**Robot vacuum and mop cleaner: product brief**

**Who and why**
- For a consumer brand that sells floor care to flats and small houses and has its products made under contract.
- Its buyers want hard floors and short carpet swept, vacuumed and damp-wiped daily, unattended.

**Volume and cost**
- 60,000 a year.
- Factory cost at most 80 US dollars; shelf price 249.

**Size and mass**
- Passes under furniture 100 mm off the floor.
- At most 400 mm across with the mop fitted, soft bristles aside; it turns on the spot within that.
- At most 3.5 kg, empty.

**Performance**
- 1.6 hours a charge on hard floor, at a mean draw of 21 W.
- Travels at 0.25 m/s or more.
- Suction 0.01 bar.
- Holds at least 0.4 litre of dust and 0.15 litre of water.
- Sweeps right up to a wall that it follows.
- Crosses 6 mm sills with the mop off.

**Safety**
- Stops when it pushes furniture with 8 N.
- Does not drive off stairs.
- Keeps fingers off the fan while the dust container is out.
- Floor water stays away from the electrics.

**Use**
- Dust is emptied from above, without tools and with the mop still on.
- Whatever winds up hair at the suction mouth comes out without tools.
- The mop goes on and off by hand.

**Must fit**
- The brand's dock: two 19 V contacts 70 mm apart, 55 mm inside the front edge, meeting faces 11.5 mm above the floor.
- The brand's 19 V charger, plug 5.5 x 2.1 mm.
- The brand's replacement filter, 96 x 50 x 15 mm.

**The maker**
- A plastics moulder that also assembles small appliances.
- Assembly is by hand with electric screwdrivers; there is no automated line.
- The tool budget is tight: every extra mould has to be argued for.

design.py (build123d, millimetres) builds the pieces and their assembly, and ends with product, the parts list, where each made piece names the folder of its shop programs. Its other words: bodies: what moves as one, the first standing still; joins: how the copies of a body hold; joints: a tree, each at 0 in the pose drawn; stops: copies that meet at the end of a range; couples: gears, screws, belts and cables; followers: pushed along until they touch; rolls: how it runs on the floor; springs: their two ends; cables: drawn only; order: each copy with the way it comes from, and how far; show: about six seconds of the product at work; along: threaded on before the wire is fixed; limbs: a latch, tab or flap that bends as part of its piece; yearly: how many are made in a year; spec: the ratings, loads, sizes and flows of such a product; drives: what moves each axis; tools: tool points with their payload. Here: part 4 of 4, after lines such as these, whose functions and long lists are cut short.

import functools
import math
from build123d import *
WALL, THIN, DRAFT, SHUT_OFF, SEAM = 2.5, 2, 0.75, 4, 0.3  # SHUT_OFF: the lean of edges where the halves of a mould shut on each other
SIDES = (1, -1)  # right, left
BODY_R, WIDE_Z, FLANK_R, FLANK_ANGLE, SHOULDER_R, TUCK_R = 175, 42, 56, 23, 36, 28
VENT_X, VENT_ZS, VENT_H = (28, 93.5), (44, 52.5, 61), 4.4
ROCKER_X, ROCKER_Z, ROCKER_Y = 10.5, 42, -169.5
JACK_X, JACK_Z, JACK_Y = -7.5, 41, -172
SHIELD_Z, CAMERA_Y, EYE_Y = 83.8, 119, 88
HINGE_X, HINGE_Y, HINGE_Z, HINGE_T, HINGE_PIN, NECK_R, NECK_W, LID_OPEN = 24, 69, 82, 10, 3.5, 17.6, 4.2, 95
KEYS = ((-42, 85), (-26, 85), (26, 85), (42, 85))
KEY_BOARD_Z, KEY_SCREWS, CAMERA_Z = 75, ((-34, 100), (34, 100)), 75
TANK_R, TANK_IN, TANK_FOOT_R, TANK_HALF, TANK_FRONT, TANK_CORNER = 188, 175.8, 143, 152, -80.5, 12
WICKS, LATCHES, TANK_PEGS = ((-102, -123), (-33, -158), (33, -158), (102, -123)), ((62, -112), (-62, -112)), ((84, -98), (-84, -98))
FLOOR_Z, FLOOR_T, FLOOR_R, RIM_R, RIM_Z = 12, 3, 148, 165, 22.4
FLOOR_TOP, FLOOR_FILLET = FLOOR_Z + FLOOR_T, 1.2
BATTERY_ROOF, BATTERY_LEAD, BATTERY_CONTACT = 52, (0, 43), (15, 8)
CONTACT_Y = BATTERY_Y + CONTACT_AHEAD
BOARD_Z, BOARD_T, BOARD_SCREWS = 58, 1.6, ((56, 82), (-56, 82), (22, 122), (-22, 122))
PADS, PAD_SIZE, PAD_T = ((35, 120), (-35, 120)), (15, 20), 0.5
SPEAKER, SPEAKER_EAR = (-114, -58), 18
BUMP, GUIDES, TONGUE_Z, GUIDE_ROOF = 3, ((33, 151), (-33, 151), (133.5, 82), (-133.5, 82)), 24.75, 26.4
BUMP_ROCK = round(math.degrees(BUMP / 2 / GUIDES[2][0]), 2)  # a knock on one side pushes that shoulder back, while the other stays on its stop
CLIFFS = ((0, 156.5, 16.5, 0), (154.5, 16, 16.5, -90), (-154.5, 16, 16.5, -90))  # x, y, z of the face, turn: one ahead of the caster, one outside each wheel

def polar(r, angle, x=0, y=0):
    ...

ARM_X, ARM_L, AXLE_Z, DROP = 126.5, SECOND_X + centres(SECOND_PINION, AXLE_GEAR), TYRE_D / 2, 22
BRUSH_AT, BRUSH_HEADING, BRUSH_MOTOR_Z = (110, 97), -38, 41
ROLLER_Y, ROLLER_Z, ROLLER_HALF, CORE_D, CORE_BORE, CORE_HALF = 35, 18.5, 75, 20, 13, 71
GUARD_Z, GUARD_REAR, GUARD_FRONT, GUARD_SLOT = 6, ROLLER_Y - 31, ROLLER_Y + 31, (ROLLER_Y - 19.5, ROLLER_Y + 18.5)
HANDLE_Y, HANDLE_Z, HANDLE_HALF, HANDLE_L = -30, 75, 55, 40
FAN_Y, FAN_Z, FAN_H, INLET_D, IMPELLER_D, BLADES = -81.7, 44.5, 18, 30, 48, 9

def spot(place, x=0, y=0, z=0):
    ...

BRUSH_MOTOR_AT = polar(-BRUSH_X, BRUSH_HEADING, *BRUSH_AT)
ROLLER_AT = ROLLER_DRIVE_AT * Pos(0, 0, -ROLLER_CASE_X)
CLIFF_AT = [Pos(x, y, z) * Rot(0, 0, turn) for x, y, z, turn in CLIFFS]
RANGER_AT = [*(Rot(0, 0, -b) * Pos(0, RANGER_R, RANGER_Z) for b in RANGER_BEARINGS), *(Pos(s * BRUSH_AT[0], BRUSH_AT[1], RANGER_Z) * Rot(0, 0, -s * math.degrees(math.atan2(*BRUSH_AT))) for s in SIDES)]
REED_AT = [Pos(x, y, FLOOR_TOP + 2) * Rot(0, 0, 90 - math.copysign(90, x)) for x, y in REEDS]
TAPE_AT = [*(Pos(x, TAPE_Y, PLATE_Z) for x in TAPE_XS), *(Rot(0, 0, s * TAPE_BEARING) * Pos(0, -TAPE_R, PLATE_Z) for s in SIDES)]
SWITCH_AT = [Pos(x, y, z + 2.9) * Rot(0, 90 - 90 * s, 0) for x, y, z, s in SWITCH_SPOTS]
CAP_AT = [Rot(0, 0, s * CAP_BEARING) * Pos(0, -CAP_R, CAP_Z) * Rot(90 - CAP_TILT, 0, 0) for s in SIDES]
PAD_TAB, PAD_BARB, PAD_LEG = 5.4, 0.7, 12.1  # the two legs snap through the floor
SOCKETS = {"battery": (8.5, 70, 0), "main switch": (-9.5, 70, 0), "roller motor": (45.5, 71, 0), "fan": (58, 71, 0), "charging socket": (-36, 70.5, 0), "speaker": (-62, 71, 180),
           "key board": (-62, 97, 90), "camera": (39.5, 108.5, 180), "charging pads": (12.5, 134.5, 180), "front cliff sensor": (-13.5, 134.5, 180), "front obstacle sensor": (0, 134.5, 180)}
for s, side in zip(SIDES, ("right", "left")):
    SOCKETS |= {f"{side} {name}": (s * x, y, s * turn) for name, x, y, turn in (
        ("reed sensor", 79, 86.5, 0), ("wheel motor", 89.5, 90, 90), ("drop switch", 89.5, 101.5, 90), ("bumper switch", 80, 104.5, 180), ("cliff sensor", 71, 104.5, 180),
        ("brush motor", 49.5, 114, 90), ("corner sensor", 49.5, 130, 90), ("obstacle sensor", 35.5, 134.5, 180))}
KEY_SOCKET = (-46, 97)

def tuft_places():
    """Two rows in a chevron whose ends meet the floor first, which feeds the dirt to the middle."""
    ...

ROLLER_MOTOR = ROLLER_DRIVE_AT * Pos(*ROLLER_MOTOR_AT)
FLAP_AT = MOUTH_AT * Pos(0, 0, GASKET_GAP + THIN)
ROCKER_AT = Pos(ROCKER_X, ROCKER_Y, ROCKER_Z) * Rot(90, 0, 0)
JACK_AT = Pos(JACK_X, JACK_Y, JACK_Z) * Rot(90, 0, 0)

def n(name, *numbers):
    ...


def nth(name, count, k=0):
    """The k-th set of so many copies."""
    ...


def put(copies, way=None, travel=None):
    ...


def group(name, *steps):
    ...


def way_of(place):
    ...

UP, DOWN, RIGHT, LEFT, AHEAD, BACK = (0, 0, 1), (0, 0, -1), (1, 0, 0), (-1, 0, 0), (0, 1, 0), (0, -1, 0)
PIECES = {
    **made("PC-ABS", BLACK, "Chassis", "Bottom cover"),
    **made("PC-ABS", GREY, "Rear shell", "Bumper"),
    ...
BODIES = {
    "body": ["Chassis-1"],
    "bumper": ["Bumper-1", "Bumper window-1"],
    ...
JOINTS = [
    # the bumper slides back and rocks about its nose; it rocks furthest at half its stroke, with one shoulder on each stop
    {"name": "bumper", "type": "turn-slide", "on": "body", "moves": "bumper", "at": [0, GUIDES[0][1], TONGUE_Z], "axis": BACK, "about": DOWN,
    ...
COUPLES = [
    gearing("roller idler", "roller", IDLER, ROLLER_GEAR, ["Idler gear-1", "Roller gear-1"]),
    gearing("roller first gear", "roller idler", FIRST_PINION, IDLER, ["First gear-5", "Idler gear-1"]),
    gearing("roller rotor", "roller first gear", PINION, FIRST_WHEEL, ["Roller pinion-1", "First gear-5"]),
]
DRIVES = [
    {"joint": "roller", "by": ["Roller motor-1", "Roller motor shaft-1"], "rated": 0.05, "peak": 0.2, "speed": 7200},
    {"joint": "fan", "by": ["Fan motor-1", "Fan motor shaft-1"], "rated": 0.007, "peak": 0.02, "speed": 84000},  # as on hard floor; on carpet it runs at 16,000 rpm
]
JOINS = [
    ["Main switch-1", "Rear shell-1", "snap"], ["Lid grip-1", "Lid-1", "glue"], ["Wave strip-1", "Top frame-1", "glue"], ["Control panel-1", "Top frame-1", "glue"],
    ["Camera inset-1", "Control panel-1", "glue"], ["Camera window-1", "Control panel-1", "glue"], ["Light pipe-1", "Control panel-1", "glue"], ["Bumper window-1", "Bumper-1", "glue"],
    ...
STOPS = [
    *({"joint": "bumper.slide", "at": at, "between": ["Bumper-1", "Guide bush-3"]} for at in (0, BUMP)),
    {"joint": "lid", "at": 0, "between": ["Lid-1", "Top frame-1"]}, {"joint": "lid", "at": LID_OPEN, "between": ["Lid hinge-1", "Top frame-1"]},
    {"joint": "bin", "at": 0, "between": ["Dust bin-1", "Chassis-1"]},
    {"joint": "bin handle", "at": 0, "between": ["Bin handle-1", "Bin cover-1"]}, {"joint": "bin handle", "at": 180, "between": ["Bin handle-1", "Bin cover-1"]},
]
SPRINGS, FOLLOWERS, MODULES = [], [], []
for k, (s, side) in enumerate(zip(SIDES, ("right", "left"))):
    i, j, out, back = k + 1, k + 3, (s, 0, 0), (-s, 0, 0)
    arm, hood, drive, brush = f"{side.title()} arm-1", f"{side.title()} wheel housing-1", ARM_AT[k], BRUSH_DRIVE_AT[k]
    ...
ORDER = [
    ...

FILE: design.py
    put("Roller housing-1", UP, 60), put(nth("Tunnel screw", 4), DOWN, 20),
    group("roller drive", put("Roller gear case-1"), put("Roller bush-1", RIGHT, 20), put(["Roller motor-1", "Roller motor shaft-1"], LEFT, 20), put(n("Roller motor screw", 1, 2), RIGHT, 20), put("Roller pinion-1", RIGHT, 20),
          put(n("Roller gear pin", 1, 2), RIGHT, 20), put("First gear-5", RIGHT, 20), put("Idler gear-1", RIGHT, 20), put("Roller gear-1", RIGHT, 25), put("Roller gear cover-1", RIGHT, 15), put(nth("Roller case screw", 3), RIGHT, 15)),
    {"put": ["@roller drive"], "path": [[6.4, 0, 0], [0, 0, 70]]}, put(n("Roller mount screw", 1, 2), DOWN, 20),
    *MODULES,
    group("fan", put("Fan plate-1"), put(["Fan motor-1", "Fan motor shaft-1"], BACK, 25), put(n("Fan motor screw", 1, 2), AHEAD, 25), put("Impeller-1", AHEAD, 20), put("Fan housing-1", AHEAD, 25),
          put(nth("Fan case screw", 3), BACK, 40), put("Fan mount-1", BACK, 20), put("Fan gasket-1", AHEAD, 10)),
    put("@fan", UP, 70), put(n("Fan screw", 1, 2), UP, 50),
    group("exhaust", put("Exhaust duct-1"), put("Exhaust foam-1", UP, 45)), put("@exhaust", UP, 50), put(n("Duct screw", 1, 2), UP, 50),
    put(nth("Obstacle sensor", 5), UP, 40), put(nth("Sensor screw", 5), UP, 40), put("Main board-1", UP, 30), put(nth("Board screw", 4), UP, 30),
    group("rear shell", put("Rear shell-1"), *({"put": [f"Side cap-{k + 1}"], "path": [[round(-3.2 * v, 3) for v in way_of(at)], [0, 60, 0]]} for k, at in enumerate(CAP_AT)),
          put(["Main switch-1", "Main switch rocker-1"], BACK, 25),
          put("Charging socket-1", AHEAD, 20), put("Socket screw-1", AHEAD, 20)),
    put("@rear shell", BACK, 80),
    group("bin", put("Dust bin-1"), put("Duct gasket-1", (0, 0.7071, -0.7071), 15), put("Check flap-1", UP, 40), put("Bin magnet-1", DOWN, 15), put(n("Magnet", 3, 4), DOWN, 10),
          group("filter", put("Filter-1"), put("Filter seal-1", BACK, 10)), put("@filter", UP, 60), put("Mesh filter-1", UP, 60),
          group("bin cover", put("Bin cover-1"), put("Bin handle-1", UP, 10), put("Handle pin-1", RIGHT, 25), put("Handle pin-2", LEFT, 25)), put("@bin cover", UP, 25)),
    put("@bin", UP, 70),
    group("top", put("Top frame-1"), put("Magnet-2", UP, 10), put("Camera-1", DOWN, 40), group("key board", put("Key board-1"), put(nth("Touch pad", len(KEYS)), UP, 10)), put("@key board", DOWN, 40), put(nth("Top screw", 4), DOWN, 40),
          group("lid", put("Lid-1"), put(n("Lid hinge", 1, 2), DOWN, 15), put("Lid grip-1", UP, 10), put("Lid keeper-1", DOWN, 10)), put("@lid", UP, 35), put("Wave strip-1", UP, 15),
          group("panel", put("Control panel-1"), put("Camera inset-1", UP, 10), put(["Camera window-1", "Light pipe-1"], UP, 15)), put("@panel", UP, 15)),
    put("@top", UP, 70), put(nth("Body screw", 6), DOWN, 75),
    group("bumper", put("Bumper-1"), put("Bumper window-1", AHEAD, 20), put(n("Bumper spring", 1, 2), BACK, 15)), put("@bumper", AHEAD, 80), put(nth("Guide bush", 4), DOWN, 25), put(nth("Guide screw", 4), DOWN, 35),
    put("Bottom cover-1", DOWN, 20), put(nth("Cover screw", 4), DOWN, 25), put(n("Battery pad", 1, 2), DOWN, 55), put("Battery-1", DOWN, 55), put("Battery door-1", DOWN, 15), put(n("Door screw", 1, 2), DOWN, 25),
    group("roller", put("Roller core-1"), *(put(f"Roller tuft-{k + 1}", way_of(ROLLER_AT * at), 8) for k, at in enumerate(tuft_places())), put("Roller drive cap-1", RIGHT, 12),
          put("Roller idle cap-1", LEFT, 12), put("Roller pin-1", LEFT, 15), put("Roller bearing-1", LEFT, 18)),
    {"put": ["@roller"], "path": [[-6.3, 0, 0], [0, 0, -45]]},
    group("guard", put("Roller guard-1"), put("Guard lip-1", DOWN, 10)),
    {"put": ["@guard"], "turn": {"at": [0, GUARD_FRONT, FLOOR_Z - 1.5], "axis": RIGHT, "angle": 26}, "path": [[0, 0, -25]]},
    *(step for k in range(2) for step in (group(f"side brush {k + 1}", put(nth("Side bristles", 3, k)), put(f"Side brush hub-{k + 1}", UP, 15)), put(f"@side brush {k + 1}", DOWN, 15), put(f"Side brush screw-{k + 1}", DOWN, 15))),
    group("tank", put("Water tank-1"), put("Breather valve-1", DOWN, 40)),
    group("mop", put("Mop plate-1"), put("Magnet-1", UP, 10), put("@tank", UP, 20), put("Tank plug-1", UP, 35), put(nth("Wick", len(WICKS)), DOWN, 10),
          put(nth("Hook tape", len(TAPE_AT)), DOWN, 10), group("cloth", put("Mop cloth-1"), put(nth("Loop tape", len(TAPE_AT)), UP, 10)), put("@cloth", DOWN, 10)),
    put("@mop", DOWN, 45),
]


def lead(d, finish, *corners, end="body"):
    """A cable along straight runs, with a bend of a little over three diameters at each corner."""
    corners = [Vector(p) for p in corners]
    ways = [(b - a).normalized() for a, b in zip(corners, corners[1:])]
    marks = [(corners[0], ways[0])]
    for corner, before, after in zip(corners[1:], ways, ways[1:]):
        back = 3.3 * d * math.tan(math.radians(before.get_angle(after)) / 2)
        marks += [(corner - back * before, before), (corner + back * after, after)]
    through = [["body", [round(v, 1) for v in p], [round(v, 2) for v in way]] for p, way in (*marks, (corners[-1], ways[-1]))]
    if end != "body":
        through = [*through[:-3], [end, *through[-1][1:]]]
    return {"d": d, "finish": finish + " plastic", "through": through}


def loom(d, colours, *corners, end="body"):
    """Leads side by side, one of each colour."""
    steps = [1.1 * d * (k - (len(colours) - 1) / 2) for k in range(len(colours))]
    return [lead(d, colour, *((x + step, y + step, z) for x, y, z in corners), end=end) for colour, step in zip(colours, steps)]

def plug(name, z, pin_x=0):
    """A lead's way out of its socket on the main board, up to z."""
    x, y, _ = SOCKETS[name]
    return (x + pin_x, y, BOARD_Z + BOARD_T), (x + pin_x, y, z)


def flat_plug(name, y, pin_x=0):
    """A lead's way out of a socket that lies on the main board, back to y."""
    x, front, _ = SOCKETS[name]
    return (x + pin_x, front, BOARD_Z + BOARD_T + 4.5), (x + pin_x, y, BOARD_Z + BOARD_T + 4.5)


def down(z, end):
    """A lead's way from the height z down onto a part."""
    return (*end[:2], z), end


# Rails, all on the main board
#   12.8 V, 5 A at most, in short peaks: battery, 5 A fuse, main switch (which so cuts every drive); a lifted wheel's drop switch stops the bridges
#   19 V, 1 A: charging socket or the dock's pads, each through a diode, to a step-down charger that the controller runs, reading current, voltage and the pack's thermistor
#   5 V, 0.4 A from a TPS54202: camera and speaker; 3.3 V, 0.15 A from an AMS1117: controller, gyro, encoders, sensors and keys
#   the TPS54202 is fed through a diode each from 12.8 V and 19 V, so that the charger starts with a flat pack; it lets go of the pack at 10.6 V
# Loads, each on the lead that is plugged into the socket of its name
#   wheel motors: a DRV8870 bridge each, limited to 1 A, five cores with the Hall encoder's
#   roller motor (0.8 A) and brush motors (0.1 A): an AO3400A, a freewheel diode and a shunt each, by which a stall is cut off and the roller's tells carpet from hard floor; speaker: an AO3400A
#   fan (1.2 A on hard floor, 1.8 A on carpet): its own driver, four cores with speed command and speed signal; it stands still while the bin's reed sensor is open
#   cliff, obstacle and corner sensors, each on a sheathed cable: analogue inputs; bumper, drop and reed switches: digital inputs; keys: I2C; camera: serial port
POWER, CONTACT = ("red", "black"), ("green", "brown")
CABLES = [
    *loom(1.6, ("black", "white", "red"), *flat_plug("battery", BATTERY_LEAD[1]), (*BATTERY_LEAD, BATTERY_ROOF + 3.8), (BATTERY_LEAD[0], CONTACT_Y - 2.2, BATTERY_ROOF + 3.8)),
    *(lead(1.6, "red", *flat_plug("main switch", 36 - s, s * 2), (-60, 36 - s, 64), (s - 95, 36 - s, 76.5 - s), (s - 95, -60, 76.5 - s), (s - 85, -86, 76.5 - s), (-68, -107, 76.5 - s), (-8, -107, 76.5 - s),
           (-8, -130, 76.5 - s), (ROCKER_X, -146 + s, 74 - s), (ROCKER_X, -146 + s, ROCKER_Z - 3 * s), spot(ROCKER_AT, 0, -3 * s, -15)) for s in SIDES),
    *loom(1.2, POWER, *plug("charging socket", 74), (-50, 58, 74), (-86, 50, 74), (-86, 40, 67), (-86, -84, 67), (-70, -108, 70), (-20, -112, 70), (JACK_X, -130, 70), (JACK_X, -147, 70), (JACK_X, -147, JACK_Z), spot(JACK_AT, 0, 0, -14)),
    *loom(1.3, POWER, *plug("roller motor", 71), spot(ROLLER_MOTOR, 12, 6.9, -36)),
    *loom(1.1, (*POWER, "blue", "yellow"), *plug("fan", 70), (74, 66.5, 70), (96.5, 66, 70), (96.5, -55, 70), (88, -78, 62), (80, -107, 36), (30, -109, 36), (13.4, -110, FAN_Z - 4)),
    *loom(1, POWER, *plug("speaker", 70), (-70, 60, 70), (-92, 55, 70), (-92, -45, 70), *down(58, (*SPEAKER, FLOOR_TOP + 9))),
    lead(1.8, "yellow", *plug("front obstacle sensor", 68), *down(68, spot(RANGER_AT[0], 0, 11, 3.5))),
    lead(1.6, "white", *plug("front cliff sensor", 68), (-10, 156, 68), (-10, 156, 41), *down(32, spot(CLIFF_AT[0], -4, 0, 9.6))),
    # the top's two leads are 200 long and lie in a loop, so that they are plugged in while the top is held clear
    *loom(0.8, (*POWER, "blue", "yellow", "white", "grey"), *plug("key board", 76), (-98, 86, 76), (-108, 58, 77.3), (-124, 62, 77.3), (-108, KEY_SOCKET[1], 77.3), (-72, KEY_SOCKET[1] + 6, 78.6), (*KEY_SOCKET, KEY_BOARD_Z + BOARD_T + 0.7)),
    *loom(0.8, (*POWER, "blue", "yellow"), *plug("camera", 71.5), (-40, 112, 71.5), (-40, 133, CAMERA_Z + 0.8), (30, 133, CAMERA_Z + 0.8), (30, CAMERA_Y, CAMERA_Z + 0.8), (13.5, CAMERA_Y, CAMERA_Z + 0.8)),
]
for k, (s, side) in enumerate(zip(SIDES, ("right", "left"))):
    CABLES += [
        *loom(0.9, (*POWER, "orange", "grey", "yellow"), *plug(f"{side} wheel motor", 72), (s * 93.5, 75, 72), (s * 93.5, 75, 54.2), (s * 93.5, *polar(11, 45, ARM_L, AXLE_Z)), end=f"{side} suspension"),
        *loom(0.9, CONTACT, *plug(f"{side} drop switch", 71), (s * 104, 92, 71), (s * 130, 52, 71), *down(71, spot(SWITCH_AT[k + 2], -1, 3.7, s * 2.9))),
        *loom(0.9, CONTACT, *plug(f"{side} bumper switch", 73), (s * 100, 104.5, 73), *down(69, spot(SWITCH_AT[k], 0, 3, s * 2.9))),
        *loom(0.9, CONTACT, *plug(f"{side} reed sensor", 68), (s * 88, 78, 68), (s * 89, 70.5, 66), (s * 98, 63, 62), (s * 98, -45, 62), (s * 84, -80, 54), (s * 76, -92, 46), *down(36, spot(REED_AT[k], -2, 0, 6.6))),
        lead(1.6, "white", *plug(f"{side} cliff sensor", 70), (s * 84, 96, 70), (s * 100, 96, 66), (s * 98.5, -45, 66), (s * CLIFFS[1][0], -45, 48), *down(48, spot(CLIFF_AT[k + 1], 0, 0, 9.6))),
        lead(1.8, "yellow", *plug(f"{side} corner sensor", 68), (s * 85, 126, 68), *down(67, spot(RANGER_AT[k + 3], 0, 11, 3.5))),
        lead(1.8, "yellow", *plug(f"{side} obstacle sensor", 68), *down(68, spot(RANGER_AT[k + 1], 0, 11, 3.5))),
        *loom(1, POWER, *plug(f"{side} brush motor", 70), *down(70, (s * BRUSH_MOTOR_AT[0], BRUSH_MOTOR_AT[1] - 9, BRUSH_MOTOR_Z + 19.5))),
        lead(1.3, "red" if s > 0 else "black", *plug("charging pads", 68, s), (12.5 + s, 144, 68), (12.5 + s, 144, 52), *down(48, (PADS[k][0], PADS[k][1] + (PAD_SIZE[1] - PAD_T) / 2, FLOOR_Z - PAD_T + PAD_LEG))),
    ]

product = {
    "name": "Robot vacuum and mop cleaner",
    "yearly": 60000,
    "pieces": PIECES, "bodies": BODIES, "joins": JOINS, "joints": JOINTS, "stops": STOPS, "couples": COUPLES, "drives": DRIVES, "springs": SPRINGS, "followers": FOLLOWERS, "cables": CABLES, "order": ORDER,
    "limbs": [{"name": "check flap", "of": "Check flap-1", "box": [[-40, -15, -1], [40, 10, 2]], "at": spot(FLAP_AT, 0, 10, 1), "axis": LEFT, "range": [0, 60]}],
    "rolls": {"along": AHEAD, "wheels": [["right wheel", "Tyre-1"], ["left wheel", "Tyre-2"], ["caster roller", "Caster roller-1"]]},
    "tools": [{"on": "Dust bin-1", "at": [0, HANDLE_Y, FLOOR_TOP + THIN], "payload_kg": 0.3}],
    "show": [
        {"move": {"roll": 400, "roller": 2880, "right brush": 1080, "left brush": 1080, "fan": 7200, "check flap": 45}, "seconds": 2.5, "steady": True},
        {"move": {"bumper.slide": BUMP / 2, "bumper.turn": BUMP_ROCK}, "seconds": 0.3},
        {"move": {"bumper.slide": 0, "bumper.turn": 0, "roll": 250, "caster swivel": 180, "roller": 4320, "right brush": 1440, "left brush": 1440, "fan": 10800}, "seconds": 1},
        {"move": {"lid": LID_OPEN, "check flap": 0}, "seconds": 1}, {"move": {"bin handle": 90}, "seconds": 0.5}, {"move": {"bin": 80}, "seconds": 1},
    ],
    "spec": {"size": [2 * BODY_R, BODY_R + TANK_R, 88], "grams": 3000, "volts": 12.8, "watts": 21, "run_hours": 1.6,
             "flows": [{"of": "air", "bar": 0.01, "in": [0, ROLLER_Y - 15, GUARD_Z + 1], "out": [60, -162, VENT_ZS[1]], "open": {"check flap": 60}, "bore": 4}]},
}
